We supply robots to machine builders, who fit them into their own assembly cells for electronics and small appliances.
We need a three-axis SCARA robot built only for driving screws; the cabinet and the screw feeder stand apart.

1. Volume: 200 a year.
2. Reach: 600 mm from the shoulder axis to the screw, over an arc of at least 230 degrees, and inwards to 230 mm from that axis.
3. Vertical travel of at least 90 mm, driving screws down to 140 mm above the table.
4. Screws: M3 x 8, cross-recessed pan head to ISO 7045, with 6 mm of thread to run in and up to 1 N m to tighten. The feeder may stand anywhere round the arc.
5. One screw every 2 s with holes 50 mm apart.
6. The screw's tip must meet its hole within 0.25 mm, though parts may lie 1 mm off their taught place.
7. Rated payload: 2 kg at the tool.
8. Table: four M8 threads on 150 x 132 mm, and two 6 mm pins 132 mm apart, midway between them, standing 8 mm proud.
9. Base within 230 x 170 mm, with sockets but without their plugs. Height within 650 mm, not counting flexible hoses and cables. Mass at most 25 kg.
10. Supply: 220 V, 1 kW for the whole station, and air at 0.4 to 0.7 MPa. Both enter at the base.
11. If power or air fails, nothing may drop.
12. Other screw sizes will follow: one fitter changes the screwing unit in 10 minutes with hand tools.
13. Operators must see the driver at work but not reach its moving parts from the front.
14. No grease may drip from the arm's joints onto the product.

## Design

**What the arm has to swing and lift**

I estimate 3.5 kg for the inner arm, 7.1 kg for the forearm with its drives and 3.0 kg for the screwing head. The payload adds 2 kg.
- Inertia about the shoulder, stretched: 0.1 + 7.1 x 0.39² + 3.0 x 0.57² + 2 x 0.6² = 2.9 kg m².
- Tilting moment there: (3.5 x 0.15 + 7.1 x 0.39 + 3.0 x 0.57 + 2 x 0.6) x 9.81 = 61 N m.
- Lifted weight: 5 x 9.81 = 49 N.
- Time: M3 has a 0.5 mm pitch, so 6 mm of thread is 12 turns, or 0.72 s at 1,000 rpm. That leaves 1.28 s for everything else.

**Design decisions**

1. **A slide on the forearm's nose, not a quill.** A driver with its bit is 307 mm tall. Hung under a quill, it needs the quill's flange at 140 + 307 = 447 mm when down and 537 mm when up. With 150 mm of elbow drive above, that makes 687 mm, over the 650 allowed. A ball-screw slide in front of the forearm lets the driver stand beside the arm. The bit turns itself, so no wrist is needed.

2. **Two links of 300 mm.** J1 turns 130 degrees each way and J2 140. The inner radius is 2 x 300 x cos 70° = 205 mm.

3. **Strain wave reducers.** A planetary gearbox with 3 arc minutes of play moves the bit by 0.52 mm at 600 mm, twice the allowance. Both joints take a size 20 component set in a 78 mm square housing, which fits the 84 mm forearm.
   - J1: a 400 W motor at 80 to 1 gives 5,000 / 80 = 62.5 rpm, or 375 deg/s. The drive is limited to the gearing's 34 N m rated and 74 peak. Leaving out the rotor's own inertia, 74 / 2.9 = 25.5 rad/s², so full speed takes 0.26 s and a 50 mm hop along the arc about 0.11 s. From 600 to 550 mm radius J1 must turn 24 degrees, which takes about 0.26 s.
   - J2: a 200 W motor at 50 to 1 gives 600 deg/s, 24 N m rated and 56 peak, against about 0.5 kg m².
   - The J2 motor rides on the elbow. Moving its 0.8 kg to the base would save only 0.8 x 0.3² = 0.07 kg m² and add a long belt.

4. **One crossed roller bearing per joint.** At the shoulder, the tilting moment at rest counts as 2 x 61 / 0.065 = 1.9 kN against a static rating of 20.9 kN, which leaves room for swinging at speed. Lip seals on hardened rings, O-rings and gasket keep the grease in.

5. **An inner arm milled from 6061 plate.** It is 80 mm wide and 33 deep, with pockets below. Across a pocket the section modulus is about 5,650 mm³, so 61 N m gives 11 MPa. The depth is there for stiffness.

6. **Z drive.** A 100 W motor hangs inside the forearm and drives a 12 x 10 ball screw by belt. 0.32 x 2π / 0.010 x 0.9 = 180 N rated, against 49 N. The motor's brake holds 0.32 x 2π / 0.010 = 201 N.

7. **Screws blown to the bit, not fetched.** With the feeder 115 degrees away, each trip takes 2.0 / 6.54 + 0.26 = 0.57 s. Two trips and the driving use 1.86 s and leave almost nothing for vertical moves. So air shoots each screw down a slanted way into two sprung jaws while the bit is up. The way widens from 6.0 to 6.2 to 6.3 mm, so no edge faces the screw. A 45 degree seat in the jaws stops its head.

8. **An air cylinder feeds the driver.** A 16 mm piston gives 201 mm² x 0.4 MPa = 80 N at the lowest pressure. It pushes through a spring cushion of 8 mm, estimated at 20 to 31 N, which follows 6 mm of thread without the Z axis having to match the pitch. A pilot check valve keeps the driver up when air fails.

9. **A camera beside the driver** finds the hole. It sits with its lens in a smoked tube, and the ring light hangs below.

10. **Cables outside the joints.** Nine strands fill 55% of a 23 mm bore, and the reducers' 14 mm motor shafts leave no such hole. One conduit arches from the base to the elbow. Clamps at both ends keep twist from the plugs: 235 degrees over 0.8 m, where the cables bear 360 degrees a metre.

11. **End stops.** A stretched arm at full speed carries ½ x 2.9 x 6.54² = 62 J. A urethane-tyred bolt meets a 12 mm pin of 42CrMo4 that reaches 30 mm down into two stacked plates. The tyre takes slow overruns. At full speed the pin bends and is replaced.

**Making 200 a year**
- Base, arm, forearm and head plates: 6061-T6, milled; the base's plates are anodised. No casting pattern is needed, and the bearing and dowel faces need cutting anyway. Coaxial seats are finished in one set-up.
- Forearm covers and the valve box's walls: 5052-H32, laser-cut, bent, welded where closed, powder coated.
- Slide body: a 6063-T6 extrusion, since its channel and grooves run its full length.
- Output hubs: turned C45. Seal rings: stainless 420, hardened and ground.
- Nose and jaws: 42CrMo4, milled; the nose is hardened where screws rub, the jaws right through. The jaws' flanks are ground to 0.04 mm of play.
- Guard: routed polycarbonate, bonded, so that it stays clear and tough. Its cap is turned.
- Bought: servos, reducer sets, bearings, seals, ball screw, rails, belt, cylinder, valves, driver, camera, connectors and conduits.

**Putting it together**
1. Top plate with bearing, hub, seal ring and collar; then support plate, side plates and stop pins.
2. J1 reducer and motor, foot plate, panels. The motor later comes out through the foot, so the dowelled frame stays together.
3. Inner arm onto the shoulder hub.
4. On the bench, forearm and Z module. The ball nut is tightened with the carriage up and the end cap with it down, so the screw takes no side load.
5. J2 drive, cable bracket and board; forearm onto the arm.
6. Harness, covers and valve box. Afterwards four screws free the left cover and open both forearm motors, the belt and the board.
7. The finished head goes on with four M5 screws and two dowels. Gauge pins across J1, J2 and Z set the zeros.

**Check against the brief**
The model doesn't yet have the changes that points 11 and 13 call for: it lacks the ball screw's own brake and the guard's skirt.
1. Volume: the processes suit 200 a year; not costed.
2. Reach: 600 mm over 260 degrees, met. Inwards the joints allow 205 mm, using both hands of the elbow, but the conduit's bow in such deep folds is to be tested.
3. Vertical: met; 100 mm, with the seated bit's tip down to 126 mm above the table.
4. Screws: the driver gives 1.2 N m at its peak and the way passes the heads; feeding, and the bit's hold in the cross under the cushion's light force, to be tested. The feeder may stand anywhere round the arc, as its hose hangs from above; how long a hose it can blow through is part of that test.
5. Cycle: 0.72 s driving, 0.4 s for the bit's two 60 mm strokes and up to 0.26 s for the hop leave 0.62 s for lifting, blowing and the camera's look, which takes a further move, since the lens stands 83 mm from the bit; to be tested.
6. Placing: the jaws' neck allows 0.1 mm and their play 0.06, which leaves 0.09 for arm and camera; not shown yet. A reducer's usual 1 arc minute of error is 0.17 mm at 600 mm, so it must be mapped and corrected, or a finer set bought. The tip also meets the hole about 5 mm below its rest, when the head has spread the jaws; the screw's tilt there is to be worked out, then all of it tested.
7. Payload: the drives and joint bearings carry it (at the elbow 2 x 20 / 0.0525 = 0.8 kN against 10.6); the head's own parts under 2 kg are to be tested.
8. Table pattern: met. Two round pin holes, with 0.02 mm of play, would need the table's pins spaced as closely. So one hole is a slot that points at the other, 1 mm longer than it is wide, and takes pins spaced up to 0.5 mm out.
9. Base 207 x 150 mm and height 606 mm with the head up: met. Mass: estimated at 20 kg, to be weighed.
10. Supply: voltage, air and entry at the base met. The motors and driver are rated at 760 W together; the station's draw is to be measured. Only the feeder's own hose comes from above.
11. Power or air failure: missed in part. Brake and check valve hold while the belt is whole; how far the head runs on before the brake grips is to be tested. The brake sits on the motor, so a broken belt lets the head sink, and the motor's encoder doesn't see it. Before release the ball screw needs a brake of its own that also drops when the belt breaks under power; room for it, and what senses the break, have still to be worked out.
12. Head change: three plugs, two tubes, the feed hose, one conduit clamp and four screws; time to be tested.
13. Guard: missed in part. Its clear front shows the driver at work and hangs down to the nose bracket's underside, 11 mm below the chuck at its lowest. A closed cap covers the raised driver, which would otherwise stand 35 mm out of the roof within reach. But the jaws and the bit's tip, below the front's edge, stay open, and a finger can still reach under that edge and up to the turning chuck. Before release all three need a sprung clear skirt in front of them, whose guides and springs have still to be worked out. The skirt takes up room round each hole, to be tried on real parts.
14. Grease: J1 and J2 are sealed, to be tested. The Z slide isn't; whether its end cap catches what the rail and ball screw shed has yet to be shown.

**Trade-offs still open**
- With the camera fitted, the ring light can meet the conduit in one corner of the ranges. Only the controller bars J1 over +65 together with J2 over +130. Before release the ring light or the conduit's foot must move until they clear each other.
- The conduit's elbow swivels 125 degrees each way. In deeper folds the conduit must bow round the valve box, which needs a trial.
- The stop pin's bending, the jaws' catching of screws and the driver lead's open loop also need trials.

design.py (build123d, millimetres) builds the pieces and their assembly, and ends with product, the parts list, where each made piece names the folder of its shop programs. Its other words: bodies: what moves as one, the first standing still; joins: how the copies of a body hold; joints: a tree, each at 0 in the pose drawn; stops: copies that meet at the end of a range; couples: gears, screws, belts and cables; springs: their two ends; cables: drawn only; order: each copy with the way it comes from, and how far; show: about six seconds of the product at work; stands: false if it is held, hung or bolted down; mounted: what a wall, door or bench holds; yearly: how many are made in a year; spec: the ratings, loads, sizes and flows of such a product; drives: what moves each axis; tools: tool points with their payload; unit: two parts of one bought reducer or screw; tolerances: datums, sizes and fits that matter, by piece. Part 1 of 5:

FILE: design.py
"""Screw-locking SCARA robot: two strain wave joints, a ball screw slide, and a blow-feed driving head with camera."""
import math
from functools import cache

from build123d import *


def polar(r, angle, about=(0, 0)):
    return about[0] + r * math.cos(math.radians(angle)), about[1] + r * math.sin(math.radians(angle))


def ring(d, count, first=0, about=(0, 0)):
    return [polar(d / 2, first + 360 * k / count, about) for k in range(count)]


def grid(us, vs):
    return [(u, v) for u in us for v in vs]


def pair(half, about=0):
    return about - half, about + half


def shifted(points, du=0, dv=0):
    return [(u + du, v + dv) for u, v in points]


# ---- Axes
LINK_1, LINK_2 = 300, 300
J1_RANGE, J2_RANGE, OVERRUN = 130, 140, 1  # each way; the buffers meet OVERRUN later
J1_POSE, J2_POSE = -61, 41  # from straight ahead, which is -x
# Keep-out zone: while the camera is fitted, the controller bars J1 over +65 together with J2 over +130, where the ring light nears the conduit.
# The other hand of the elbow reaches most of that corner; without the camera it is all free.
SWIVEL_RANGE = 125  # each way from the rear: there the conduit's elbow meets a buffer, so that in a deep fold the conduit bows round the valve box, 20 mm clear of it
Z_STROKE, Z_UP, Z_OVERRUN = 100, 7, 2  # the buffers meet Z_OVERRUN beyond each end of the stroke
Z_ENDS = Z_UP - Z_STROKE - Z_OVERRUN, Z_UP + Z_OVERRUN
FEED_STROKE, CUSHION, CUSHION_SEATED = 60, 8, 2  # the cushion takes up 6 mm of thread, and is still pressed in when the screw seats
JAW_SWING, JAW_PASS = 8, 3.5  # a screw's head passes the jaws at JAW_PASS degrees

# ---- Fits and fasteners
FIT, BEARING_TIGHT, SMALL_BEARING_TIGHT = 0.03, 0.01, 0.005  # play of a pilot, off the shaft; interference of k5 seats
REDUCER_FIT = 0.02  # play of each register in a reducer: the cam stands 0.035 off centre at worst, which its Oldham coupling takes up
DOWEL_TIGHT, STOP_TIGHT, DOWEL_FREE, DOWEL_SLOT = -0.01, -0.03, 0.02, 1  # reamers under and over size, for m6 pins; a slot's extra length
LEAD_IN, SHIM = 0.5, 0.2
ZERO_PIN, ZERO_DEEP = 4, 4.5  # a gauge pin across each joint finds the motor's turn again, and the encoder gives the rest
PITCH = {3: 0.5, 4: 0.7, 5: 0.8, 6: 1.0, 12: 1.75}
CLEAR = {3: 3.4, 4: 4.5, 5: 5.5, 6: 6.6, 8: 9}
COUNTERBORE = {3: 6.2, 4: 7.8, 5: 9.5, 6: 11}
SINK, THIN_SINK, DEEP_SINK, RAIL_SINK = {3: 3.5, 4: 4.5, 6: 6.5}, {4: 4.2}, 8, 4.5  # depths of counterbores: usual, in 8 mm plate, for a shorter screw, in a rail
DOWEL_DEEP, SMALL_WASHER_T, SMALL_LEAD_IN = {3: 6, 4: 7, 6: 9}, 0.8, 0.3
CAP_HEAD = {3: (5.5, 2.5), 4: (7, 3), 5: (8.5, 4), 6: (10, 5)}  # ISO 4762: head, key
SHEET, BEND_R, BEND_RELIEF = 1.52, 1.6, 0.8
CABLE_GRIP = 0.4  # the holes of clamps and grommets are so much under their cables
COVER_GAP, COVER_HOLE, CLINCH_HOLE, THIN_WASHER_T = 0.4, 3.8, 4.2, 0.5  # seams and M3 holes take up the scatter of a bend
CENTRE = [(0, 0)]

# ---- Base: origin on the table under J1
BASE_X, BASE_W, EDGE = (-60, 126), 122, 1
BASE_L, BASE_MID = BASE_X[1] - BASE_X[0], sum(BASE_X) / 2
FOOT_W, FOOT_T, FOOT_CORNER = 150, 14, 5
TABLE_BOLTS, TABLE_DOWELS = grid(pair(75, BASE_MID), pair(66)), grid([BASE_MID], pair(66))  # M8 and 6 H7
SIDE_H, SIDE_T, SIDE_Y, SIDE_RIM, SIDE_POCKET = 146, 15, 49.5, 22, 9
DECK_T = 16  # support plate and top plate
SUPPORT_Z = FOOT_T + SIDE_H
TOP_Z = SUPPORT_Z + DECK_T
BASE_H = TOP_Z + DECK_T
FRAME_PITCH, FRAME_GRIP = (-75, 0, 75), 7.5
FRAME_SCREWS = grid([BASE_MID + x for x in FRAME_PITCH], pair(SIDE_Y))
FRAME_DOWEL_X = 38  # one in each edge of a side plate: they carry the table's dowels up to J1
UPPER_DOWELS, LOWER_DOWELS = ([(BASE_MID + x, -SIDE_Y), (BASE_MID - x, SIDE_Y)] for x in (FRAME_DOWEL_X, -FRAME_DOWEL_X))
MOTOR_WINDOW = (-38, 50), pair(36)  # the J1 motor comes out through the foot
DECK_SCREWS, DECK_DOWELS = grid((-50, 78, 116), pair(33)), [(-50, 0), (70, 0)]
PANEL_W, PANEL_Y, PANEL_ROWS = 106, 47.5, (8, 54, 141, 184)
PANEL_SCREWS = grid(pair(PANEL_Y), PANEL_ROWS)
COLLAR_D, COLLAR_H, COLLAR_SINK, COLLAR_SCREWS = 118, 10, 4, ring(100, 6, 30)
J1_ZERO_R, J2_ZERO_R = 44, 33  # the gauge pins go in with the arm stretched straight ahead
# End stops: the tyre takes a slow overrun. At full speed (62 J) the tough pin bends by about 5 mm at 13 kN and is then renewed;
# its seat through both plates bears 15 kN, the M12 bolt 60 kN, and the arm stands 4 degrees short of the conduit's fitting.
BUFFER_D, BUFFER_R, STOP_BOLT_M, STOP_BOLT_HEAD, STOP_BOLT_KEY, STOP_BOLT_L, BOND_COAT = 28, 74, 12, (18, 8), 8, 16, 0.02  # a bolt with a urethane tyre on its head
STOP_R, STOP_D, STOP_H, STOP_DEEP, STOP_PLAY = 70, 12, 17, 30, 0.2
STOP_ANGLE = 180 - J1_RANGE - OVERRUN - math.degrees(math.acos((STOP_R ** 2 + BUFFER_R ** 2 - ((STOP_D + BUFFER_D) / 2) ** 2) / (2 * STOP_R * BUFFER_R)))
STOP_PINS = [polar(STOP_R, a) for a in pair(STOP_ANGLE)]
CONDUIT_AT, CONDUIT_D, CONDUIT_BORE, CONDUIT_THREAD, FITTING_H, FITTING_NUT = (98, 0), 28.5, 23, 32, 40, 40  # nominal width 23, M32 x 1.5
FITTING_SEAT, CONDUIT_RISE, CONDUIT_CREST, CONDUIT_RIB = 14, 385, (200, 578), (18, 3, 1.5)  # its right-handed spiral: pitch, groove, depth
SOCKET_THREAD, POWER_AT, SIGNAL_AT, COUPLINGS = 25, (-20, 62), (20, 62), (23, 27, 14, 17)  # M23, M27, M12 and M17 sockets on the rear panel
M12_THREAD, CAMERA_SOCKET_AT, DRIVER_SOCKET_AT, AIR_AT, EARTH_AT = 16, (-24, 104), (-24, 134), (4, 104), (28, 104)
AIR_THREAD, BATTERY_Z, BATTERY_SCREWS, BATTERY_TAPPED = 12, 32, grid(pair(27), [32]), 8
BASE_EARTH, FOREARM_EARTH, TAG_L = (96, -32), (49, 26), 14

# ---- Reducer, size 20 cup set, in both joints: origin on the circular spline's seat, motor toward +z
SPLINE_D, SPLINE_W, TEETH_D, SPLINE_SCREWS = 70, 7.5, 50.8, ring(62, 12)
CUP_END, CUP_BOSS, CUP_BOSS_T, CUP_BORE, CUP_SCREWS = -21.3, 32, 4.3, 16, ring(24, 8)
CAM_D, CAM_W, CAM_WEB, CAM_SCREWS, OLDHAM = 48.2, 7.2, 4.2, ring(22, 4, 45), (34, 35, 6)  # the coupling's gap, and its tongues
WAVE_HUB_D, WAVE_HUB_L, KEY_W, KEY_L, KEY_SEAT, KEYWAY_TO = 30, 18, 5, 14, 4, 9.3  # DIN 6885 key 5 x 5
WASHER_T = 3
HOUSING_W, HOUSING_R, HOUSING_FOOT, HOUSING_RIM, HOUSING_SINK = 78, 6, -24, 4.2, 8
HOUSING_BORE, HUB_ROOM, HUB_ROOM_DEEP, SPIGOT_D, SPIGOT_H = 54, 58, 8, 65, 1.8
HOUSING_SCREWS = grid(pair(32), pair(32))
O_RING_CORD, O_RING_STEP, O_RING_DEEP, MOTOR_RING_STEP = 1.5, 74, 1, (54, 1.2)  # both rings are squeezed by 20%
SERVO_W, SERVO_PILOT, SERVO_SHAFT, SERVO_SHAFT_L, SERVO_FLANGE, SERVO_SCREWS = 60, 50, 14, 30, 6.5, ring(70, 4, 45)  # 60 mm servo flange
J1_SERVO_L, J2_SERVO_L, PLUG_H = 91, 72, 11
SERVO_Z = CAM_WEB + SERVO_SHAFT_L
ADAPTER_D, ADAPTER_RIM, ADAPTER_SEAT = 78, 4.4, 14
CUP_RELIEF = 1.5  # the adapter bears on the circular spline only, and stands so far off the flexspline's rim
J1_BEARING, J2_BEARING = (50, 80, 13), (40, 65, 10)  # crossed rollers: bore, outside, width
J1_SEAL, J2_SEAL = (55, 70, 7), (45, 58, 7)
J1_SHIM, J2_SHIM, THRUST_SHIM = (50.1, 62, SHIM), (40.1, 50, SHIM), (16, 21.9, SHIM)  # DIN 988, chosen at assembly
J1_OUTER_SHIM, J2_OUTER_SHIM = (70, 79.9, SHIM), (58, 64.9, SHIM)  # chosen so that the outer rings are clamped
SEAL_RING_L, SEAL_LEAD_IN, HUB_SPIGOT, HUB_PILOT = 11, (1.2, 20), 3, 3  # the lip's lead-in: depth, degrees
J1_HUB_FLANGE, J2_HUB_FLANGE, J1_HUB_BORE = (56, 7.7), (47, 4.7), (22, 18)  # diameter, and length from the flexspline, or for the bore from the arm's end
J1_HUB_SCREWS, J2_HUB_SCREWS = ring(38, 8, 22.5), ring(31, 8, 22.5)
J1_HUB_DOWEL, J2_HUB_DOWEL = [(19, 0)], [(14.5, 0)]
J1_REDUCER_Z = TOP_Z + HOUSING_FOOT
J1_BEARING_Z = J1_REDUCER_Z - CUP_END + J1_HUB_FLANGE[1]

# ---- Inner arm: origin on J1, under its hub
ARM_Z = J1_BEARING_Z + J1_BEARING[2] + SEAL_RING_L
ARM_W, ARM_H, ARM_BOSS, ARM_HUB_D, ARM_BLEND, ARM_WEB = 80, 38, 5, 104, 150, 10
ARM_POCKETS, ARM_POCKET = (110, 168, 226), (50, 58, 15)  # underside
WELL_D, CAP_D, CAP_T, CAP_SCREWS, CAP_SINK = 54, 72, 3, ring(62, 4, 45), 6.72  # countersink for ISO 10642

# ---- Forearm: origin on J2, under its plate
ELBOW_GAP = 3
FOREARM_Z = ARM_Z + ARM_H + ELBOW_GAP
FOREARM_W, FOREARM_T, FOREARM_REAR, FOREARM_H = 84, 20, -42, 235
FRONT_X, FRONT_T, FRONT_W, FRONT_DROP = 154, 11, 80.8, 39
J2_REDUCER_Z = FOREARM_T - HOUSING_FOOT
J2_BEARING_Z = SEAL_RING_L - ELBOW_GAP
J2_BUFFER_X = (ARM_W + BUFFER_D) / 2 / math.sin(math.radians(180 - J2_RANGE - OVERRUN))
FRONT_SCREWS, FRONT_BOLTS, FRONT_DOWELS = grid(pair(35.6), [10]), grid(pair(10), [10]), grid(pair(23), [10])
GUSSET_Y, GUSSET_T, GUSSET_L, GUSSET_H, GUSSET_TIP = 35, 8, 70, 130, 18
GUSSET_FEET, GUSSET_BACKS = (24, 56), (42, 110)  # screws, from the corner
GUSSET_FOOT_SCREWS, GUSSET_SCREWS = grid([FRONT_X - x for x in GUSSET_FEET], pair(GUSSET_Y)), grid(pair(GUSSET_Y), [FOREARM_T + z for z in GUSSET_BACKS])
COVER_SCREW_X, COVER_ROWS, REAR_SCREWS = FRONT_X + FRONT_T / 2, (41, 180), grid(pair(21), [10])
SEAM_Y, DOOR_LIP_Y, DOOR_SCREWS, BELT_WINDOW_TOP = 32.5, 25, grid([31], (70, 205)), 222  # the left cover comes off alone
PLATE_X, PLATE_W, PLATE_T, PLATE_SCREWS = (-35, 54), 60, 5, grid((-24, 48), pair(25))
ELBOW_WINDOW, LAMP_WINDOW = 52, 27  # in the roof: the lock nuts seat on the conduit plate, with room for a socket round the elbow's
ELBOW_AT, ELBOW_TURN, ELBOW_RISE, ELBOW_NUT = (-5, 0), 153, 20, (8, 33)
SWIVEL_ENDS = list(pair(SWIVEL_RANGE, 180 - ELBOW_TURN))
SWIVEL_BUFFER, SWIVEL_BUFFER_AT = (10, 8, 4.5), polar(25, 180, ELBOW_AT)  # diameter, height, stud; the elbow's tail meets it from either side
LAMP_AT, LAMP_THREAD, BUTTON_AT, BUTTON_THREAD = (39, 5), 16, (66, 12), 12
HEAD_SOCKETS, PLUG_REACH, PLUG_DROP = [(76, 214), (104, 214), (90, 184)], 29, 26  # screwdriver, camera and the head's switches unplug on the far side
STAY_L, STAY_FLATS, STAY_TAPPED, STAYS = 95, 7, 12, grid(pair(GUSSET_Y), [162])  # tie the cable bracket to the front plate
BRACKET_X, BRACKET_W, BRACKET_H, BRACKET_FOOT, BRACKET_SCREWS = FRONT_X - STAY_L - SHEET, 79, 168, 26, grid([79], pair(20))
HARNESS = {"earth": 3, "J2 encoder": 5.5, "J2 power": 6, "screwdriver": 6.5, "camera": 6, "air": 6, "signals": 6, "Z power": 6, "Z encoder": 5.5}  # diameters, from the far side
LANE_PITCH, GRIP_T, GRIP_H = 7, 5, 10  # the harness clamp, in two halves at the bracket's top edge
LANES = {name: LANE_PITCH * (k - (len(HARNESS) - 1) / 2) for k, name in enumerate(HARNESS)}
GRIP_X, GRIP_Z, GRIP_SCREW_Y = BRACKET_X - GRIP_T, FOREARM_T + BRACKET_H - GRIP_H / 2, pair(34.5)
GRIP_SCREWS = grid(GRIP_SCREW_Y, [GRIP_Z])
BOARD_W, BOARD_H, BOARD_T, BOARD_R, BOARD_Z, STANDOFF_L = 56, 90, 1.6, 2, 90, 8
BOARD_HOLES = grid(pair(23), pair(40))
BOX_X, BOX_W, BOX_H, BOX_BASE_T = (88, 183), 80, 97, 7
HOOD_COAT, HOOD_PLAY = 0.1, 1.2  # the welded hood bears on the two edges that it is screwed to, and stands off the other two
BOX_SCREWS, BRIDGE_SCREWS = grid([106], pair(27.5)), grid([COVER_SCREW_X], pair(27.5))
BOX_REAR_SCREWS, BOX_SIDE_SCREWS, NOTCH_X, NOTCH_Y = grid(pair(33), [3.6]), grid((120, 170), [3.6]), BOX_X[0] + 15, 22
DUCT_X, DUCT = 96, (9.4, 40)  # the roof's slot into the valve box
BOX_PORTS, PORT_THREAD, SILENCER_AT = grid((154, 170), pair(15)), 10, (25, 86)
GAUGE_AT, GAUGE_W, GAUGE_BODY = (126, 76), 29, 25
VALVE_AT = (140, -4)
VALVE_SCREWS = grid(pair(20, VALVE_AT[0]), VALVE_AT[1:])

# ---- Z module: origin on the ball screw, at the slide body's lower end
MODULE_X, MODULE_Z, MODULE_W, BODY_L = 208, -29, 62, 220
BODY_BACK, BODY_FRONT, BODY_WALL, BODY_FLOOR, BODY_LEDGE, LEDGE_Y = FRONT_X + FRONT_T - MODULE_X, 1, 8, -36, -27, 17.5
SENSOR_SLOT, SLOT_RUN_OUT = (-19, 3.2, 3), 4  # it runs on into the belt plate
BODY_GROOVES = [(-38.5, 1.6, 1), (-27, 1.6, 1), SENSOR_SLOT, (-11, 1.6, 1)]  # place, width, depth
BODY_SCREWS, BODY_DOWELS = grid(pair(22), (19, 110, 201)), [(-22, 65), (22, 155)]
END_SCREWS, END_DOWELS = grid([-36], pair(24)) + grid([-5], pair(27)), grid([-24], pair(27))
MODULE_FRONT, END_T, END_R, STRIP_W, STRIP_T = 16.5, 11, 6, 54, 1.9
Z_RAIL, Z_RAIL_L, Z_RAIL_X, Z_BLOCK = (15, 10, 40), 212, -37, (32, 16, 42, 20, 25)  # rail: width, height, pitch; block: width, height, length, holes
Z_RAIL_SCREWS = [(0, BODY_L / 2 + Z_RAIL[2] * (k - 2.5)) for k in range(6)]
Z_BLOCKS = pair(21.5, 151)
BLOCK_SCREWS = [p for z in Z_BLOCKS for p in grid(pair(Z_BLOCK[4] / 2), pair(Z_BLOCK[3] / 2, z))]
CARRIAGE_BACK, CARRIAGE_W, CARRIAGE_Z, CARRIAGE_FOOT, FOOT_GRIP = Z_RAIL_X + Z_BLOCK[1], 44, (123, 177), (115, 187, 5.5), 2.4
WING_X, WING_Y, EAR_Y, EAR_X = (6, 15), 42, 29, 29
TOOL_SCREW_Y = (-33.5, 37.5)  # the near row lies between the push rod and the camera's shroud, where a driver reaches it
TOOL_SCREWS, TOOL_DOWELS, FLAG_HOLES = grid(TOOL_SCREW_Y, (132, 168)), grid(TOOL_SCREW_Y, [150]), grid([15], (146, 156))
Z_ZERO = (-5, 150)  # in the carriage's far side; the gauge pin goes in at the top of the stroke
SCREW_D, SCREW_LEAD, NUT_D, NUT_L, NUT_FLANGE, NUT_SCREWS = 12, 10, 24, 40, (40, 30, 10), ring(32, 4, 45)
NUT_BORE = NUT_D + 0.5  # the nut floats on its flange until it is tightened
THRUST_BEARING, FLOAT_BEARING, BEARING_LIP, BEARING_PILOT = (8, 22, 7), (6, 19, 6), 18, 1.5  # 708 and 626
FLOAT_SHOULDER = 9  # the ball screw's shoulder bears on the 626's inner ring only
BEARING_BLOCK, BEARING_SCREWS = (28, 44, 16), grid(pair(9), pair(17))
Z_BUFFERS, Z_BUFFER = grid([0], pair(16)), (10, 18, 6)  # diameter, height, stud
THRUST_Z = BODY_L + BEARING_PILOT - 2 * THRUST_BEARING[2]
BELT_PITCH, PULLEY_TEETH, BELT_TEETH, BELT_W = 3, 24, 80, 9  # HTD 3M
Z_SERVO_X = -(BELT_TEETH - PULLEY_TEETH) * BELT_PITCH / 2
BELT_REAR, BELT_PLATE_T, BELT_COVER_H, BELT_COVER_WALL, TENSION = -111, 8, 27, 2.5, 1.5
BELT_COVER_SCREWS = grid((-14, 9), pair(26.5))
PULLEY_Z, PULLEY_HUB, PULLEY_FACE, PULLEY_FLANGE = BODY_L + BELT_PLATE_T + 1, (16, 7.5), 10.3, (26, 1.2)
Z_SERVO_W, Z_SERVO_L, Z_SERVO_PILOT, Z_SERVO_SHAFT, Z_SERVO_SCREWS = 40, 108, 30, (8, 25), ring(46, 4, 45)  # 40 mm servo flange
M4_NUT = (4, 7, 3.2)  # ISO 4032
STRIP_Y, END_GRIP = pair(9), 4.7
STRIP_SCREWS = grid(STRIP_Y, (-END_T / 2, BODY_L + BELT_PLATE_T / 2))

# ---- Head: origin on the bit's axis, in the nose
HEAD_X, HEAD_Z = LINK_2 - MODULE_X, 63  # from the module's origin
TOOL_BACK, TOOL_T, TOOL_Y, TOOL_Z, TONGUE_W = EAR_X - HEAD_X, 10, (-39, 60), (60, 212), 34
TOOL_FRONT = TOOL_BACK + TOOL_T
CABLE_SLOT, HEAD_LEADS, LEAD_PITCH = (-34, 180, 10, 40), (6.5, 4.5, 6, 4, 4), 7.5  # open to the edge; from below: screwdriver, switches, camera, two air tubes
SEAT_DEEP, SEAT_PLAY = 1, 0.2  # the feed rail and all rail blocks lie in seats, pushed against the +y flank
HEAD_SCREW_Y, HEAD_DOWEL_Y = pair(5), pair(12.5)  # of the driver's clamp and both brackets
FEED_RAIL, FEED_RAIL_L, FEED_RAIL_Z, FEED_BLOCK, FEED_BLOCK_Z = (12, 8, 25), 120, 117, (27, 13, 45, 20, 20), 82
FEED_RAIL_SCREWS = [(0, FEED_RAIL_Z + FEED_RAIL[2] * (k - 2)) for k in range(5)]
FEED_RAIL_X = TOOL_FRONT - SEAT_DEEP
SLIDE_BACK, SLIDE_T, SLIDE_W, SLIDE_H, SLIDE_SINK = FEED_RAIL_X + FEED_BLOCK[1], 9, 34, 49, 4.3
SLIDE_SCREWS = grid(pair(FEED_BLOCK[4] / 2), pair(FEED_BLOCK[3] / 2, FEED_BLOCK_Z))
CLAMP_Z, CLAMP_T, CLAMP_W, CLAMP_FRONT, CLAMP_SLIT, PINCH_X = 49, 12, 36, 24, 1.6, 18.5
CLAMP_SCREWS, CLAMP_DOWELS = grid(HEAD_SCREW_Y, [CLAMP_Z + CLAMP_T / 2]), grid(HEAD_DOWEL_Y, [CLAMP_Z + CLAMP_T / 2])
DEPTH_SWITCH, DEPTH_GAP, DEPTH_AT = (5, 22), 0.6, (-10.5, CLAMP_Z + CUSHION_SEATED)  # sees the slide's lower edge when the screw is seated
DRIVER_NECK, DRIVER_Z, CHUCK_D, CHUCK_Z = 26, (42, 71, 230), 18, 18
DRIVER_SHAPE = [(16, 71), (14.5, 88), (14.5, 118), (16.2, 148), (17.5, 172), (17.5, 200), (16.6, 223)]  # radius, height
DRIVER_RIBS, DRIVER_OUTLET = range(92, 140, 6), (9, 14)
BIT_D, BIT_TIP_D, BIT_TIP, BIT_NECK, BIT_TOP, BIT_GUIDE = 4, 3, -63, -28, 34, 4.3
CYLINDER_AT, CYLINDER_D, CYLINDER_Z, CYLINDER_THREAD, CYLINDER_ROD = (-28, 27), 18, (167, 269), 10, 5
ROD_REACH, ROD_THREAD = 28, 15  # drawn in, the rod's end stands so far from the mounting face, and its thread 5 clear of the cylinder's nose
MOUNT_T, MOUNT_W, MOUNT_ROOT, MOUNT_RELIEF = 8, 32, 10, 2  # the driver's slide passes the bracket by MOUNT_RELIEF
MOUNT_BORE, MOUNT_LEDGE, MOUNT_NUT_ROOM = CYLINDER_THREAD + 0.1, 3.5, 9  # the cylinder is turned until its check valve faces the tool plate, then its nut is tightened under the ledge
MOUNT_Y = SLIDE_W / 2 + MOUNT_RELIEF + MOUNT_W / 2
MOUNT_SCREWS, MOUNT_DOWELS = (shifted(grid(ys, [-MOUNT_T / 2]), MOUNT_Y, CYLINDER_Z[0]) for ys in (HEAD_SCREW_Y, HEAD_DOWEL_Y))
PUSH_HEAD, PUSH_D, PUSH_GUIDE, PUSH_Z, PUSH_THREADS, LUG_R, LUG_BORE = (10, 5), 5.5, 7.5, 85, (13, 8.5), 8, 6.2
CUSHION_SPRING, JAW_SPRING = (10, 1.0), (4.5, 0.6)  # outside, wire
NOSE_TOP, CHUCK_RELIEF = 7, (-8, 2.5)  # the nose bracket is stepped down under the chuck, which clears it by 3.5: from where, how deep
NOSE_ARM_W, NOSE_ARM_T, NOSE_ARM_FRONT, NOSE_ARM_SCREWS, NOSE_SCREWS = 24, 10, 7, grid(HEAD_SCREW_Y, [NOSE_TOP + 5]), grid((-20, -12), [0])
NOSE_ARM_DOWELS, NOSE_DOWELS = grid(HEAD_DOWEL_Y, [NOSE_TOP + NOSE_ARM_T / 2]), grid([-9], pair(7.5))
NOSE_W, NOSE_WAIST, NOSE_L, NOSE_STEP, NOSE_TAIL, NOSE_REAR = 22, 11, 30, -26, (-24, -4), -8
FEED_ANGLE, FEED_CROSS, FEED_SEAT, FEED_SOCKET, FEED_TUBE = 24, -28, 36, 8, (8, 6, 26)  # for M3 screws, heads to 5.7
SLANT_WAY, SCREW_WAY = 6.2, 6.3  # each bore is wider than the one before, so that no edge faces the screw
HOSE_SPIGOT, HOSE_BARB, HOSE_CREST, HOSE_LEAD_IN = (7, 10), (6.8, 7.6, 3), 1, 0.2  # barb: tip, crest, length
HOSE_BEND, HOSE_UNION_AT = 150, (26, -24)  # the 8 x 6 hose rises to a union in the guard's roof
JAW_CHANNEL, JAW_PIVOT, JAW_PIN, JAW_TIP, JAW_SHOULDER, JAW_TAIL, JAW_SPRING_Z, JAW_SPRING_Y = 8, (8.5, -12), 3, -56, -17, (7.8, 4), 0, (3, 9.5)
JAW_T = JAW_CHANNEL - 0.04  # ground; guided over 30 mm, its tip stays within 0.06 of the middle
# Each spring shuts its jaw with 140 N mm. The seat then holds 8 N on the screw's head, ten times the air's push, and stops an M3 screw blown at up to 15 m/s;
# the bit pushes the head through with 12 N, less than the cushion's preload of 20.
JAW_TOP, JAW_NECK, JAW_SEAT_Z, JAW_SEAT, JAW_MOUTH = -NOSE_L - 1.3, 3.2, -48, 45, (0.55, 1.5)  # a long bore stands the screw up, a steep seat stops its head
GUARD_X, GUARD_Z, GUARD_T, GUARD_CUT = (-51, 42), (NOSE_TOP, 266), 3, 176  # its front hides the chuck at its lowest
DRIVER_CAP_D, DRIVER_CAP_H = 54, 50  # the raised driver stays 4 under its top, even with the cushion pressed in
GUARD_NEAR_SCREWS, GUARD_FAR_SCREWS, GUARD_HOLE, GUARD_CABLE, GUARD_NOTCH = (169, 206), (120, 206), 50, (-40, 197), 8
GUARD_ACCESS = 9.5  # passes a tool plate screw on its driver, but no finger
CAMERA_ARM_T, CAMERA_W, CAMERA_Z, LENS_D, LENS_L = 8, 29, (122, 164), 28, 46
CAMERA_AT = (-12, TOOL_Y[1] + CAMERA_ARM_T + CAMERA_W / 2)
CAMERA_ARM_SCREWS, CAMERA_SCREWS = (85, 127), grid(pair(6, CAMERA_AT[0]), (132, 154))
LIGHT_D, LIGHT_BORE, LIGHT_Z = 82, 40, (22, 44)
LIGHT_SCREWS = grid(pair(23, CAMERA_AT[0]), [TOOL_Y[1] + CAMERA_ARM_T / 2])
SHROUD_D, SHROUD_WALL, SHROUD_TOP, SHROUD_SLOT, LID_T = 80, 3, 166, 117, 3
LID_SCREW = [(CAMERA_AT[0], TOOL_Y[1] + CAMERA_ARM_T / 2)]
EDGE_X = TOOL_BACK + TOOL_T / 2  # screws in the tool plate's edges

# ---- Z loop: the head's leads and tubes hang in a soft conduit of nominal width 17 on the far side, clamped at both ends
LOOP_D, LOOP_R, LOOP_LOW, LOOP_BIGHT = 21.2, 50, 62, 255  # 205 long between the clamps; with Z down it stays 8 over the inner arm
LOOP_CLAMP_W, LOOP_CLAMP_L, LOOP_AXIS, LOOP_INSERT, LOOP_EARS, EAR_T = 28, 20, 16, 6, 44, 3
LOOP_SCREWS, LOOP_LEADS = grid(pair(18), [0]), [polar(5, angle) for angle in (162, 90, 18, -126, -54)]
LOOP_START, LOOP_END = (90, 128), (-110, 137)  # the clamps, on the right cover and on the head
LOOP_FOOT, LOOP_FOOT_SCREWS = 17, grid([-28], pair(5, LOOP_END[1]))
TUBE_CLIP_AT, TUBE_CLIP, TUBE_PITCH = (136, 218), (20, 8, 8), 12
FAR_SIDE_SCREWS = shifted(LOOP_SCREWS, *LOOP_START) + [TUBE_CLIP_AT]

WAYS = {"+x": (1, 0, 0), "-x": (-1, 0, 0), "+y": (0, 1, 0), "-y": (0, -1, 0), "+z": (0, 0, 1), "-z": (0, 0, -1)}
UP, DOWN = (Align.CENTER, Align.CENTER, Align.MIN), (Align.CENTER, Align.CENTER, Align.MAX)
CUT = Mode.SUBTRACT


# ---- Features that the pieces share
def on(side, level, points):
    """Places on the face that looks toward side; points give the other two coordinates."""
    k = "xyz".index(side[1])
    return [Location(Plane((*p[:k], level, *p[k:]), z_dir=WAYS[side])) for p in points]


def hole(places, d, depth):
    with Locations(*places):
        Cylinder(d / 2, depth, align=DOWN, mode=CUT)


def seat(places, d, depth, lead=LEAD_IN):
    """A bore that fits, with its lead-in."""
    hole(places, d, depth)
    with Locations(*places):
        Cone(d / 2 - 0.1, d / 2 + lead, lead + 0.1, align=DOWN, mode=CUT)


def locating(places, d, depth):
    """For two dowels: a reamed hole, and a slot that points at it."""
    seat(places[:1], d + DOWEL_FREE, depth, SMALL_LEAD_IN)
    start, end = places
    with BuildSketch(Plane(end.position, end.position - start.position, end.z_axis.direction), mode=Mode.PRIVATE) as slot:
        SlotCenterToCenter(DOWEL_SLOT, d + DOWEL_FREE)
    extrude(slot.sketch, -depth, mode=CUT)


def tapped(places, m, depth):
    """A blind thread, with its core hole 2.5 pitches deeper."""
    hole(places, m, depth)
    hole(places, m - PITCH[m], depth + 2.5 * PITCH[m])


def sunk(places, m, depth, sink):
    """A counterbored hole for a cap screw."""
    hole(places, CLEAR[m], depth)
    hole(places, COUNTERBORE[m], sink)


def block(xs, ys, zs, mode=Mode.ADD):
    with Locations((sum(xs) / 2, sum(ys) / 2, sum(zs) / 2)):
        Box(abs(xs[1] - xs[0]), abs(ys[1] - ys[0]), abs(zs[1] - zs[0]), mode=mode)


def disc(d, z0, z1, at=(0, 0), mode=Mode.ADD):
    with Locations((*at, min(z0, z1))):
        Cylinder(d / 2, abs(z1 - z0), align=UP, mode=mode)


def outline(plane, points):
    """A closed sketch; a third number rounds that corner."""
    with BuildSketch(plane) as sketch:
        with BuildLine():
            Polyline(*[p[:2] for p in points], close=True)
        make_face()
        for p in points:
            if len(p) > 2:
                fillet(sketch.vertices().sort_by_distance((*p[:2], 0))[0], p[2])
    return sketch.sketch


def panel(plane, us, vs, r):
    """A rectangle with round corners."""
    return outline(plane, [(us[0], vs[0], r), (us[1], vs[0], r), (us[1], vs[1], r), (us[0], vs[1], r)])


def mirrored(half):
    """The whole of an outline that is symmetric in its first coordinate."""
    return half + [(-p[0], *p[1:]) for p in reversed(half)]


def rim(builder, d, z):
    return [e for e in builder.edges().filter_by(GeomType.CIRCLE) if abs(e.radius - d / 2) < 0.001 and abs(e.arc_center.Z - z) < 0.001]


def border(builder, end):
    return builder.faces().sort_by(Axis.Z)[end].outer_wire().edges()


def hexagon(flats, z0, z1, mode=Mode.ADD):
    extrude(outline(Plane.XY.offset(z0), ring(flats / math.cos(math.radians(30)), 6)), z1 - z0, dir=(0, 0, 1), mode=mode)


def across_x(x):
    return Plane.YZ.offset(x)


def across_y(y):
    return Plane.XZ.offset(-y)


# ---- Base
def make_foot_plate():
    with BuildPart() as plate:
        block(BASE_X, pair(FOOT_W / 2), (0, FOOT_T))
        chamfer(plate.edges().filter_by(Axis.Z), FOOT_CORNER)
        extrude(panel(Plane.XY, *MOTOR_WINDOW, 9), FOOT_T, dir=(0, 0, 1), mode=CUT)
        hole(on("+z", FOOT_T, TABLE_BOLTS), CLEAR[8], FOOT_T)
        locating(on("+z", FOOT_T, LOWER_DOWELS), 6, 8.5)
        locating(on("-z", 0, TABLE_DOWELS), 6, DOWEL_DEEP[6])
        sunk(on("-z", 0, FRAME_SCREWS), 6, FOOT_T, FOOT_T - FRAME_GRIP)
        tapped(on("+z", FOOT_T, [BASE_EARTH]), 4, 10)
        for side, x in zip(("-x", "+x"), BASE_X):
            tapped(on(side, x, grid(pair(PANEL_Y), PANEL_ROWS[:1])), 3, 8)
    return plate.part


def make_side_plate():
    """Its pocket looks toward +y, into the base."""
    with BuildPart() as plate:
        block(pair(BASE_L / 2), pair(SIDE_T / 2), (0, SIDE_H))
        extrude(panel(across_y(SIDE_T / 2), pair(BASE_L / 2 - 15), (SIDE_RIM, SIDE_H - SIDE_RIM), 10), SIDE_POCKET, dir=(0, -1, 0), mode=CUT)
        for side, z, x in (("-z", 0, -FRAME_DOWEL_X), ("+z", SIDE_H, FRAME_DOWEL_X)):
            tapped(on(side, z, grid(FRAME_PITCH, [0])), 6, 14.5)
            seat(on(side, z, [(x, 0)]), 6 + DOWEL_TIGHT, DOWEL_DEEP[6])
        for side, x in zip(("-x", "+x"), pair(BASE_L / 2)):
            tapped(on(side, x, grid([SIDE_Y - PANEL_Y], [z - FOOT_T for z in PANEL_ROWS[1:3]])), 3, 8)
    return plate.part


def make_support_plate():
    with BuildPart() as plate:
        block(BASE_X, pair(BASE_W / 2), (0, DECK_T))
        chamfer(border(plate, -1) + border(plate, 0), EDGE)
        extrude(panel(Plane.XY, pair(HOUSING_W / 2 + 1.5), pair(HOUSING_W / 2 + 1.5), 7), DECK_T, dir=(0, 0, 1), mode=CUT)
        hole(on("+z", DECK_T, [CONDUIT_AT]), CONDUIT_THREAD + 2, DECK_T)
        hole(on("+z", DECK_T, STOP_PINS), STOP_D + STOP_PLAY, STOP_DEEP - DECK_T)
        locating(on("-z", 0, UPPER_DOWELS), 6, 8.5)
        sunk(on("+z", DECK_T, FRAME_SCREWS), 6, DECK_T, DECK_T - FRAME_GRIP)
        hole(on("+z", DECK_T, DECK_SCREWS), CLEAR[6], DECK_T)
        seat(on("+z", DECK_T, DECK_DOWELS), 6 + DOWEL_TIGHT, DOWEL_DEEP[6])
    return plate.part


def make_top_plate():
    floor = J1_BEARING_Z - TOP_Z
    with BuildPart() as plate:
        block(BASE_X, pair(BASE_W / 2), (0, DECK_T))
        chamfer(border(plate, -1) + border(plate, 0), EDGE)
        seat(on("+z", DECK_T, CENTRE), J1_BEARING[1], DECK_T - floor)
        hole(on("+z", floor, CENTRE), J1_SEAL[1], 1.5)  # the shoulder bears on the outer ring only
        seat(on("-z", 0, CENTRE), SPIGOT_D, floor)
        hole(on("+z", DECK_T, HOUSING_SCREWS), 5, DECK_T)
        hole(on("+z", DECK_T, COLLAR_SCREWS), 6, DECK_T)
        hole(on("+z", DECK_T, [CONDUIT_AT]), CONDUIT_THREAD, DECK_T)
        seat(on("+z", DECK_T, STOP_PINS), STOP_D + STOP_TIGHT, DECK_T, SMALL_LEAD_IN)
        tapped(on("-z", 0, DECK_SCREWS), 6, 10.5)
        locating(on("-z", 0, DECK_DOWELS), 6, 8.5)
        for side, x in zip(("-x", "+x"), BASE_X):
            tapped(on(side, x, grid(pair(PANEL_Y), [PANEL_ROWS[-1] - TOP_Z])), 3, 8)
    return plate.part


def make_stop_pin():
    with BuildPart() as pin:
        disc(STOP_D, -STOP_DEEP, STOP_H)
        chamfer(pin.edges().filter_by(GeomType.CIRCLE), LEAD_IN)
    return pin.part


def make_service_panel():
    with BuildPart() as sheet:
        extrude(panel(across_x(0), pair(PANEL_W / 2), (1, BASE_H - EDGE), 2), SHEET, dir=(1, 0, 0))
        hole(on("+x", SHEET, PANEL_SCREWS), CLEAR[3], SHEET)
    return sheet.part


def make_connector_panel():
    with BuildPart() as sheet:
        add(make_service_panel())
        hole(on("+x", SHEET, [POWER_AT, SIGNAL_AT]), SOCKET_THREAD + 0.3, SHEET)
        hole(on("+x", SHEET, [CAMERA_SOCKET_AT, DRIVER_SOCKET_AT]), M12_THREAD + 0.3, SHEET)
        hole(on("+x", SHEET, [AIR_AT]), AIR_THREAD + 0.3, SHEET)
        hole(on("+x", SHEET, [EARTH_AT]), CLEAR[4], SHEET)
        hole(on("+x", SHEET, BATTERY_SCREWS), CLEAR[3], SHEET)
    return sheet.part


def make_collar():
    """Clamps the J1 bearing's outer ring over a shim, centres on it, and carries the lip seal."""
    with BuildPart() as collar:
        disc(COLLAR_D, 0, COLLAR_H)
        chamfer(rim(collar, COLLAR_D, COLLAR_H), EDGE)
        seat(on("+z", COLLAR_H, CENTRE), J1_SEAL[1], COLLAR_H)
        seat(on("-z", 0, CENTRE), J1_BEARING[1], J1_BEARING_Z + J1_BEARING[2] + SHIM - BASE_H)
        sunk(on("+z", COLLAR_H, COLLAR_SCREWS), 6, COLLAR_H, COLLAR_SINK)
        seat(on("+z", COLLAR_H, ring(2 * J1_ZERO_R, len(COLLAR_SCREWS))), ZERO_PIN + DOWEL_FREE, ZERO_DEEP, SMALL_LEAD_IN)  # one between each two screws, so it fits any way round
    return collar.part


# ---- Joint pieces
def make_spline_housing(stock=0):
    """Its spigot centres it in the plate, on liquid gasket; at J2 it also clamps the bearing's outer ring, over a shim. Stock is left on both registers for the lathe."""
    with BuildPart() as housing:
        extrude(panel(Plane.XY.offset(HOUSING_FOOT), pair(HOUSING_W / 2), pair(HOUSING_W / 2), HOUSING_R), HOUSING_RIM - HOUSING_FOOT, dir=(0, 0, 1))
        disc(SPIGOT_D - REDUCER_FIT + 2 * stock, HOUSING_FOOT - SPIGOT_H, HOUSING_FOOT)
        hole(on("+z", HOUSING_RIM, CENTRE), O_RING_STEP, O_RING_DEEP)
        hole(on("+z", HOUSING_RIM, CENTRE), SPLINE_D - 2 * stock, HOUSING_RIM)
        hole(on("+z", 0, CENTRE), HOUSING_BORE, -HOUSING_FOOT)
        hole(on("-z", HOUSING_FOOT - SPIGOT_H, CENTRE), HUB_ROOM, HUB_ROOM_DEEP)
        tapped(on("+z", 0, SPLINE_SCREWS), 3, 7.5)
        sunk(on("+z", HOUSING_RIM, HOUSING_SCREWS), 5, HOUSING_RIM - HOUSING_FOOT, HOUSING_SINK)
    return housing.part


def make_motor_adapter():
    with BuildPart() as adapter:
        disc(ADAPTER_D, ADAPTER_RIM, SERVO_Z)
        chamfer(rim(adapter, ADAPTER_D, SERVO_Z), LEAD_IN)
        hole(on("+z", SERVO_Z, CENTRE), *MOTOR_RING_STEP)
        seat(on("+z", SERVO_Z - MOTOR_RING_STEP[1], CENTRE), SERVO_PILOT, SERVO_Z, SMALL_LEAD_IN)
        seat(on("-z", ADAPTER_RIM, CENTRE), SPLINE_D, SPLINE_W - ADAPTER_RIM, SMALL_LEAD_IN)
        hole(on("-z", SPLINE_W, CENTRE), HOUSING_BORE, CUP_RELIEF)
        sunk(on("+z", SERVO_Z, SPLINE_SCREWS), 3, SERVO_Z - SPLINE_W, SERVO_Z - ADAPTER_SEAT)
        tapped(on("+z", SERVO_Z, SERVO_SCREWS), 4, 11)
    return adapter.part


def make_wave_generator_hub():
    with BuildPart() as hub:
        disc(WAVE_HUB_D - REDUCER_FIT, 0, WAVE_HUB_L)
        chamfer(hub.edges().filter_by(GeomType.CIRCLE), LEAD_IN)
        seat(on("+z", WAVE_HUB_L, CENTRE), SERVO_SHAFT, WAVE_HUB_L)
        block((0, KEYWAY_TO), pair(KEY_W / 2), (0, WAVE_HUB_L), CUT)
        tapped(on("-z", 0, CAM_SCREWS), 3, 7.5)
        hole(on("+x", WAVE_HUB_D / 2, [(0, WAVE_HUB_L / 2)]), 4, WAVE_HUB_D / 2 - KEYWAY_TO)
    return hub.part


def make_flexspline_washer():
    with BuildPart() as washer:
        disc(CUP_BOSS, 0, WASHER_T)
        hole(on("+z", WASHER_T, CENTRE), CUP_BORE, WASHER_T)
        hole(on("+z", WASHER_T, CUP_SCREWS), CLEAR[5], WASHER_T)
    return washer.part


def hub_length(bearing, flange):
    return flange[1] + bearing[2] + SEAL_RING_L + HUB_SPIGOT


def output_hub(bearing, flange, m, screws, dowel, bore=None):
    """From the flexspline's face at z = 0 down through the bearing to the inner arm."""
    end = -hub_length(bearing, flange)
    with BuildPart() as hub:
        disc(CUP_BORE - REDUCER_FIT, 0, HUB_PILOT)
        disc(CUP_BOSS, -1, 0)
        disc(flange[0], -flange[1], -1)
        disc(bearing[0] + BEARING_TIGHT, -flange[1] - bearing[2], -flange[1])
        disc(bearing[0] - FIT, end, -flange[1] - bearing[2])
        chamfer(rim(hub, CUP_BORE - REDUCER_FIT, HUB_PILOT) + rim(hub, bearing[0] - FIT, end), LEAD_IN)
        if bore:
            hole(on("-z", end, CENTRE), *bore)
        tapped(on("+z", 0, CUP_SCREWS), 5, 10)
        tapped(on("-z", end, screws), m, 11.5)
        seat(on("-z", end, dowel), 3 + DOWEL_TIGHT, DOWEL_DEEP[3], SMALL_LEAD_IN)
    return hub.part


def make_shoulder_hub():
    return output_hub(J1_BEARING, J1_HUB_FLANGE, 5, J1_HUB_SCREWS, J1_HUB_DOWEL, J1_HUB_BORE)


def make_elbow_hub():
    return output_hub(J2_BEARING, J2_HUB_FLANGE, 4, J2_HUB_SCREWS, J2_HUB_DOWEL)


def seal_ring(bearing, seal):
    """The lip seal's track; the arm presses it, over a shim, on the bearing's inner ring. It goes on first, and the seal over its cone."""
    length, (depth, angle), r = SEAL_RING_L - SHIM, SEAL_LEAD_IN, seal[0] / 2
    cone = round(depth / math.tan(math.radians(angle)), 1)
    with BuildPart() as sleeve:
        revolve(outline(Plane.XZ, [(bearing[0] / 2, 0), (r, 0), (r, length - cone), (r - depth, length), (bearing[0] / 2, length)]), Axis.Z)
    return sleeve.part


def make_shoulder_seal_ring():
    return seal_ring(J1_BEARING, J1_SEAL)


def make_elbow_seal_ring():
    return seal_ring(J2_BEARING, J2_SEAL)


# ---- Inner arm
def make_inner_arm():
    elbow = [(LINK_1, 0)]
    with BuildPart() as arm:
        with BuildSketch(Plane.XY.offset(ARM_BOSS)) as plan:
            Circle(ARM_HUB_D / 2)
            with Locations((LINK_1 / 2, 0)):
                SlotCenterToCenter(LINK_1, ARM_W)
            fillet(plan.vertices().filter_by_position(Axis.X, 1, ARM_HUB_D / 2 - 1), ARM_BLEND)
        extrude(amount=ARM_H - ARM_BOSS)
        chamfer(border(arm, -1), EDGE)
        disc(ARM_HUB_D, 0, ARM_BOSS)
        for x in ARM_POCKETS:
            extrude(panel(Plane.XY.offset(ARM_BOSS), pair(ARM_POCKET[0] / 2, x), pair(ARM_POCKET[1] / 2), 9), ARM_POCKET[2], dir=(0, 0, 1), mode=CUT)
        seat(on("-z", 0, CENTRE), J1_BEARING[0], HUB_SPIGOT, SMALL_LEAD_IN)
        hole(on("+z", ARM_H, CENTRE), CAP_D, CAP_T)
        hole(on("+z", ARM_H, CENTRE), WELL_D, ARM_H - HUB_SPIGOT - ARM_WEB)
        hole(on("-z", HUB_SPIGOT, J1_HUB_SCREWS), CLEAR[5], ARM_WEB)
        seat(on("-z", HUB_SPIGOT, J1_HUB_DOWEL), 3 + DOWEL_FREE, 5.5, SMALL_LEAD_IN)
        tapped(on("+z", ARM_H - CAP_T, CAP_SCREWS), 3, 7)
        seat(on("+z", ARM_H, elbow), J2_BEARING[0], HUB_SPIGOT, SMALL_LEAD_IN)
        hole(on("-z", ARM_BOSS, elbow), CAP_D, CAP_T)
        hole(on("-z", ARM_BOSS, elbow), WELL_D, ARM_H - ARM_BOSS - HUB_SPIGOT - ARM_WEB)
        hole(on("+z", ARM_H - HUB_SPIGOT, shifted(J2_HUB_SCREWS, LINK_1)), CLEAR[4], ARM_WEB)
        seat(on("+z", ARM_H - HUB_SPIGOT, shifted(J2_HUB_DOWEL, LINK_1)), 3 + DOWEL_FREE, 5.5, SMALL_LEAD_IN)
        tapped(on("-z", ARM_BOSS + CAP_T, shifted(CAP_SCREWS, LINK_1)), 3, 7)
        tapped(on("-z", ARM_BOSS, [(BUFFER_R, 0)]), STOP_BOLT_M, STOP_BOLT_L + 3)
        hole(on("+z", ARM_H, [(-J1_ZERO_R, 0), (LINK_1 - J2_ZERO_R, 0)]), ZERO_PIN + DOWEL_FREE, ARM_H)
    return arm.part


def make_joint_cap():
    with BuildPart() as cap:
        disc(CAP_D - 0.4, -CAP_T, 0)
        with Locations(*CAP_SCREWS):
            CounterSinkHole(CLEAR[3] / 2, CAP_SINK / 2, counter_sink_angle=90)
    return cap.part

# ---- Forearm
def make_forearm_plate():
    rear = FOREARM_REAR + SHEET
    with BuildPart() as plate:
        block((rear, FRONT_X), pair(FOREARM_W / 2), (0, FOREARM_T))
        seat(on("+z", FOREARM_T, CENTRE), J2_BEARING[1], FOREARM_T - J2_BEARING_Z)
        seat(on("-z", 0, CENTRE), J2_SEAL[1], J2_BEARING_Z)
        extrude(panel(Plane.XY.offset(FOREARM_T), (98, 132), pair(24), 8), 12, dir=(0, 0, -1), mode=CUT)
        tapped(on("+z", FOREARM_T, HOUSING_SCREWS), 5, 11.5)
        tapped(on("+z", FOREARM_T, BRACKET_SCREWS + [FOREARM_EARTH]), 4, 10)
        sunk(on("-z", 0, GUSSET_FOOT_SCREWS), 4, FOREARM_T, DEEP_SINK)
        hole(on("-z", 0, [(J2_BUFFER_X, 0)]), STOP_BOLT_M, FOREARM_T)
        hole(on("-z", 0, [(-J2_ZERO_R, 0)]), ZERO_PIN + DOWEL_FREE, ZERO_DEEP)
        tapped(on("+x", FRONT_X, FRONT_SCREWS), 5, 10.5)
        tapped(on("+x", FRONT_X, FRONT_BOLTS), 6, 13)
        seat(on("+x", FRONT_X, FRONT_DOWELS), 4 + DOWEL_TIGHT, DOWEL_DEEP[4], SMALL_LEAD_IN)
        tapped(on("-x", rear, REAR_SCREWS), 3, 8)
    return plate.part


def make_front_plate():
    """Carries the Z module and the valve box; the belt and its plate pass through the window."""
    top, half, neck = FOREARM_H - SHEET, FRONT_W / 2, MODULE_W / 2
    with BuildPart() as plate:
        extrude(outline(across_x(0), mirrored([(neck, -FRONT_DROP, 2), (neck, 0, 3.5), (half, 0, 3), (half, top - 1, 2), (SEAM_Y, top - 1, 3.5), (SEAM_Y - 2, top)])), FRONT_T, dir=(1, 0, 0))
        extrude(panel(across_x(0), pair(neck + 1), (MODULE_Z + BODY_L - 3.5, BELT_WINDOW_TOP), 3.5), FRONT_T, dir=(1, 0, 0), mode=CUT)
        tapped(on("+z", top, shifted(BRIDGE_SCREWS, -FRONT_X)), 3, 8.5)
        hole(on("+x", FRONT_T, FRONT_SCREWS + shifted(BODY_SCREWS, 0, MODULE_Z)), CLEAR[5], FRONT_T)
        sunk(on("+x", FRONT_T, FRONT_BOLTS), 6, FRONT_T, SINK[6])
        sunk(on("+x", FRONT_T, GUSSET_SCREWS + STAYS), 4, FRONT_T, SINK[4])
        locating(on("-x", 0, FRONT_DOWELS), 4, FRONT_T)
        locating(on("+x", FRONT_T, shifted(BODY_DOWELS, 0, MODULE_Z)), 4, FRONT_T)
        for side, y in zip(("-y", "+y"), pair(half)):
            tapped(on(side, y, grid([FRONT_T / 2], COVER_ROWS)), 3, 8)
    return plate.part


def make_gusset():
    with BuildPart() as gusset:
        extrude(outline(across_y(0), [(0, 0), (0, GUSSET_H), (-GUSSET_TIP, GUSSET_H), (-GUSSET_L, GUSSET_TIP), (-GUSSET_L, 0)]), GUSSET_T / 2, both=True)
        tapped(on("-z", 0, grid([-x for x in GUSSET_FEET], [0])), 4, 9.5)
        tapped(on("+x", 0, grid([0], GUSSET_BACKS)), 4, 11)
    return gusset.part


def cover_section(hand, seam, top):
    """One side with its part of the roof; hand is 1 on the left."""
    outer, inner, low = hand * FOREARM_W / 2, hand * (FOREARM_W / 2 - SHEET), FOREARM_T + COVER_GAP
    return [(seam, top), (outer, top, BEND_R + SHEET), (outer, low), (inner, low), (inner, top - SHEET, BEND_R), (seam, top - SHEET)]


def make_left_cover():
    """The service door: four screws free it, and both motors, the belt, the board and their plugs lie open."""
    half, top, start = FOREARM_W / 2, FOREARM_H - COVER_GAP, FOREARM_REAR + BEND_R + BEND_RELIEF
    lip = [(start, half), (FOREARM_REAR - SHEET, half, BEND_R + SHEET), (FOREARM_REAR - SHEET, DOOR_LIP_Y), (FOREARM_REAR, DOOR_LIP_Y), (FOREARM_REAR, half - SHEET, BEND_R), (start, half - SHEET)]
    with BuildPart() as cover:
        extrude(outline(across_x(start), cover_section(1, SEAM_Y + COVER_GAP, top)), FRONT_X + FRONT_T - start, dir=(1, 0, 0))
        extrude(outline(Plane.XY.offset(FOREARM_T + COVER_GAP), lip), top - BEND_R - SHEET - BEND_RELIEF - FOREARM_T - COVER_GAP, dir=(0, 0, 1))
        hole(on("+y", half, grid([COVER_SCREW_X], COVER_ROWS)) + on("-x", FOREARM_REAR - SHEET, DOOR_SCREWS), COVER_HOLE, SHEET)
    return cover.part


def make_right_cover():
    """Stays on the robot, with the conduit, the valve box and the head's sockets."""
    with BuildPart() as cover:
        extrude(outline(across_x(FOREARM_REAR), cover_section(-1, SEAM_Y, FOREARM_H)), FRONT_X + FRONT_T - FOREARM_REAR, dir=(1, 0, 0))
        extrude(panel(Plane.XY.offset(FOREARM_H), pair(DUCT[0] / 2, DUCT_X), pair(DUCT[1] / 2), 4), SHEET, dir=(0, 0, -1), mode=CUT)
        hole(on("+z", FOREARM_H, [ELBOW_AT]), ELBOW_WINDOW, SHEET)
        hole(on("+z", FOREARM_H, [LAMP_AT]), LAMP_WINDOW, SHEET)
        hole(on("+z", FOREARM_H, PLATE_SCREWS + BOX_SCREWS + BRIDGE_SCREWS) + on("-y", -FOREARM_W / 2, grid([COVER_SCREW_X], COVER_ROWS)), COVER_HOLE, SHEET)
        hole(on("+z", FOREARM_H, [BUTTON_AT]), BUTTON_THREAD + 0.3, SHEET)
        hole(on("-y", -FOREARM_W / 2, HEAD_SOCKETS), M12_THREAD + 0.3, SHEET)
        hole(on("-y", -FOREARM_W / 2, FAR_SIDE_SCREWS), CLINCH_HOLE, SHEET)
    return cover.part


def make_rear_cover():
    half, top = FOREARM_W / 2 - SHEET, FOREARM_H - SHEET
    with BuildPart() as cover:
        extrude(outline(across_x(0), [(half - BEND_R, 0), (half - BEND_R, top), (-half, top, BEND_R), (-half, 0)]), SHEET, dir=(1, 0, 0))
        hole(on("+x", SHEET, REAR_SCREWS), COVER_HOLE, SHEET)
        hole(on("+x", SHEET, DOOR_SCREWS), CLINCH_HOLE, SHEET)
    return cover.part


def make_conduit_plate():
    with BuildPart() as plate:
        extrude(panel(Plane.XY, PLATE_X, pair(PLATE_W / 2), 4), PLATE_T, dir=(0, 0, 1))
        hole(on("+z", PLATE_T, [ELBOW_AT]), CONDUIT_THREAD + 0.4, PLATE_T)
        hole(on("+z", PLATE_T, [LAMP_AT]), LAMP_THREAD + 0.4, PLATE_T)
        hole(on("+z", PLATE_T, PLATE_SCREWS), 3, PLATE_T)
        hole(on("+z", PLATE_T, [SWIVEL_BUFFER_AT]), 4, PLATE_T)
    return plate.part


def make_cable_bracket():
    section = [(0, BRACKET_H), (0, 0, BEND_R + SHEET), (BRACKET_FOOT, 0), (BRACKET_FOOT, SHEET), (SHEET, SHEET, BEND_R), (SHEET, BRACKET_H)]
    with BuildPart() as bracket:
        extrude(outline(across_y(0), section), BRACKET_W / 2, both=True)
        hole(on("+z", SHEET, shifted(BRACKET_SCREWS, -BRACKET_X)), CLEAR[4], SHEET)
        hole(on("+x", SHEET, shifted(BOARD_HOLES, 0, BOARD_Z)), CLINCH_HOLE, SHEET)  # self-clinching standoffs
        hole(on("+x", SHEET, shifted(STAYS, 0, -FOREARM_T)), CLEAR[4], SHEET)
        hole(on("+x", SHEET, shifted(GRIP_SCREWS, 0, -FOREARM_T)), CLINCH_HOLE, SHEET)
    return bracket.part


def make_harness_clamp():
    """One half; the pair squeezes each strand of the harness, so that neither twist nor pull reaches a plug."""
    with BuildPart() as clamp:
        block((0, GRIP_T), pair(BRACKET_W / 2), pair(GRIP_H / 2))
        for name, d in HARNESS.items():
            hole(on("+z", GRIP_H / 2, [(0, LANES[name])]), d - CABLE_GRIP, GRIP_H)
        hole(on("+x", GRIP_T, grid(GRIP_SCREW_Y, [0])), CLEAR[3], GRIP_T)
    return clamp.part


def make_io_board():
    with BuildPart() as board:
        extrude(panel(Plane.XY, pair(BOARD_W / 2), pair(BOARD_H / 2), BOARD_R), BOARD_T, dir=(0, 0, 1))
        hole(on("+z", BOARD_T, BOARD_HOLES), 3.2, BOARD_T)
    return board.part


# ---- Valve box: origin over J2, on the forearm's roof
def make_valve_box_base():
    rear, front, half, near = BOX_X[0] + SHEET + HOOD_COAT, BOX_X[1] - SHEET - HOOD_PLAY, BOX_W / 2 - SHEET - HOOD_COAT, BOX_W / 2 - SHEET - HOOD_PLAY
    with BuildPart() as plate:
        extrude(outline(Plane.XY, [(rear, -half, 2), (front, -half, 2), (front, near, 2), (rear, near, 2), (rear, NOTCH_Y), (NOTCH_X, NOTCH_Y, 4), (NOTCH_X, -NOTCH_Y, 4), (rear, -NOTCH_Y)]), BOX_BASE_T, dir=(0, 0, 1))
        hole(on("-z", 0, BOX_SCREWS + VALVE_SCREWS), 3, BOX_BASE_T)
        hole(on("-z", 0, BRIDGE_SCREWS), COVER_HOLE, BOX_BASE_T)
        tapped(on("-x", rear, BOX_REAR_SCREWS), 3, 8)
        tapped(on("-y", -half, BOX_SIDE_SCREWS), 3, 8)
    return plate.part


def make_valve_box_hood():
    (rear, front), r = BOX_X, BEND_R + SHEET
    section = [(rear, 0), (rear, BOX_H, r), (front, BOX_H), (front, BOX_H - SHEET), (rear + SHEET, BOX_H - SHEET, BEND_R), (rear + SHEET, 0)]
    with BuildPart() as hood:
        extrude(outline(across_y(0), section), BOX_W / 2 - SHEET, both=True)
        hole(on("+z", BOX_H, BOX_PORTS), PORT_THREAD + 0.3, SHEET)
        hole(on("-x", rear, [SILENCER_AT]), PORT_THREAD + 0.3, SHEET)
        hole(on("-x", rear, BOX_REAR_SCREWS), COVER_HOLE, SHEET)
    return hood.part


def make_valve_box_front():
    with BuildPart() as front:
        block((-SHEET, 0), pair(BOX_W / 2 - SHEET), (0, BOX_H - SHEET))
    return front.part


def box_side():
    return outline(across_y(0), [(BOX_X[0], 0), (BOX_X[1], 0), (BOX_X[1], BOX_H), (BOX_X[0], BOX_H, BEND_R + SHEET)])


def make_valve_box_face():
    with BuildPart() as side:
        extrude(box_side(), SHEET, dir=(0, 1, 0))
        block(pair(GAUGE_BODY / 2 + 0.15, GAUGE_AT[0]), (0, SHEET), pair(GAUGE_BODY / 2 + 0.15, GAUGE_AT[1]), CUT)
    return side.part


def make_valve_box_back():
    with BuildPart() as side:
        extrude(box_side(), SHEET, dir=(0, 1, 0))
        hole(on("+y", SHEET, BOX_SIDE_SCREWS), COVER_HOLE, SHEET)
    return side.part
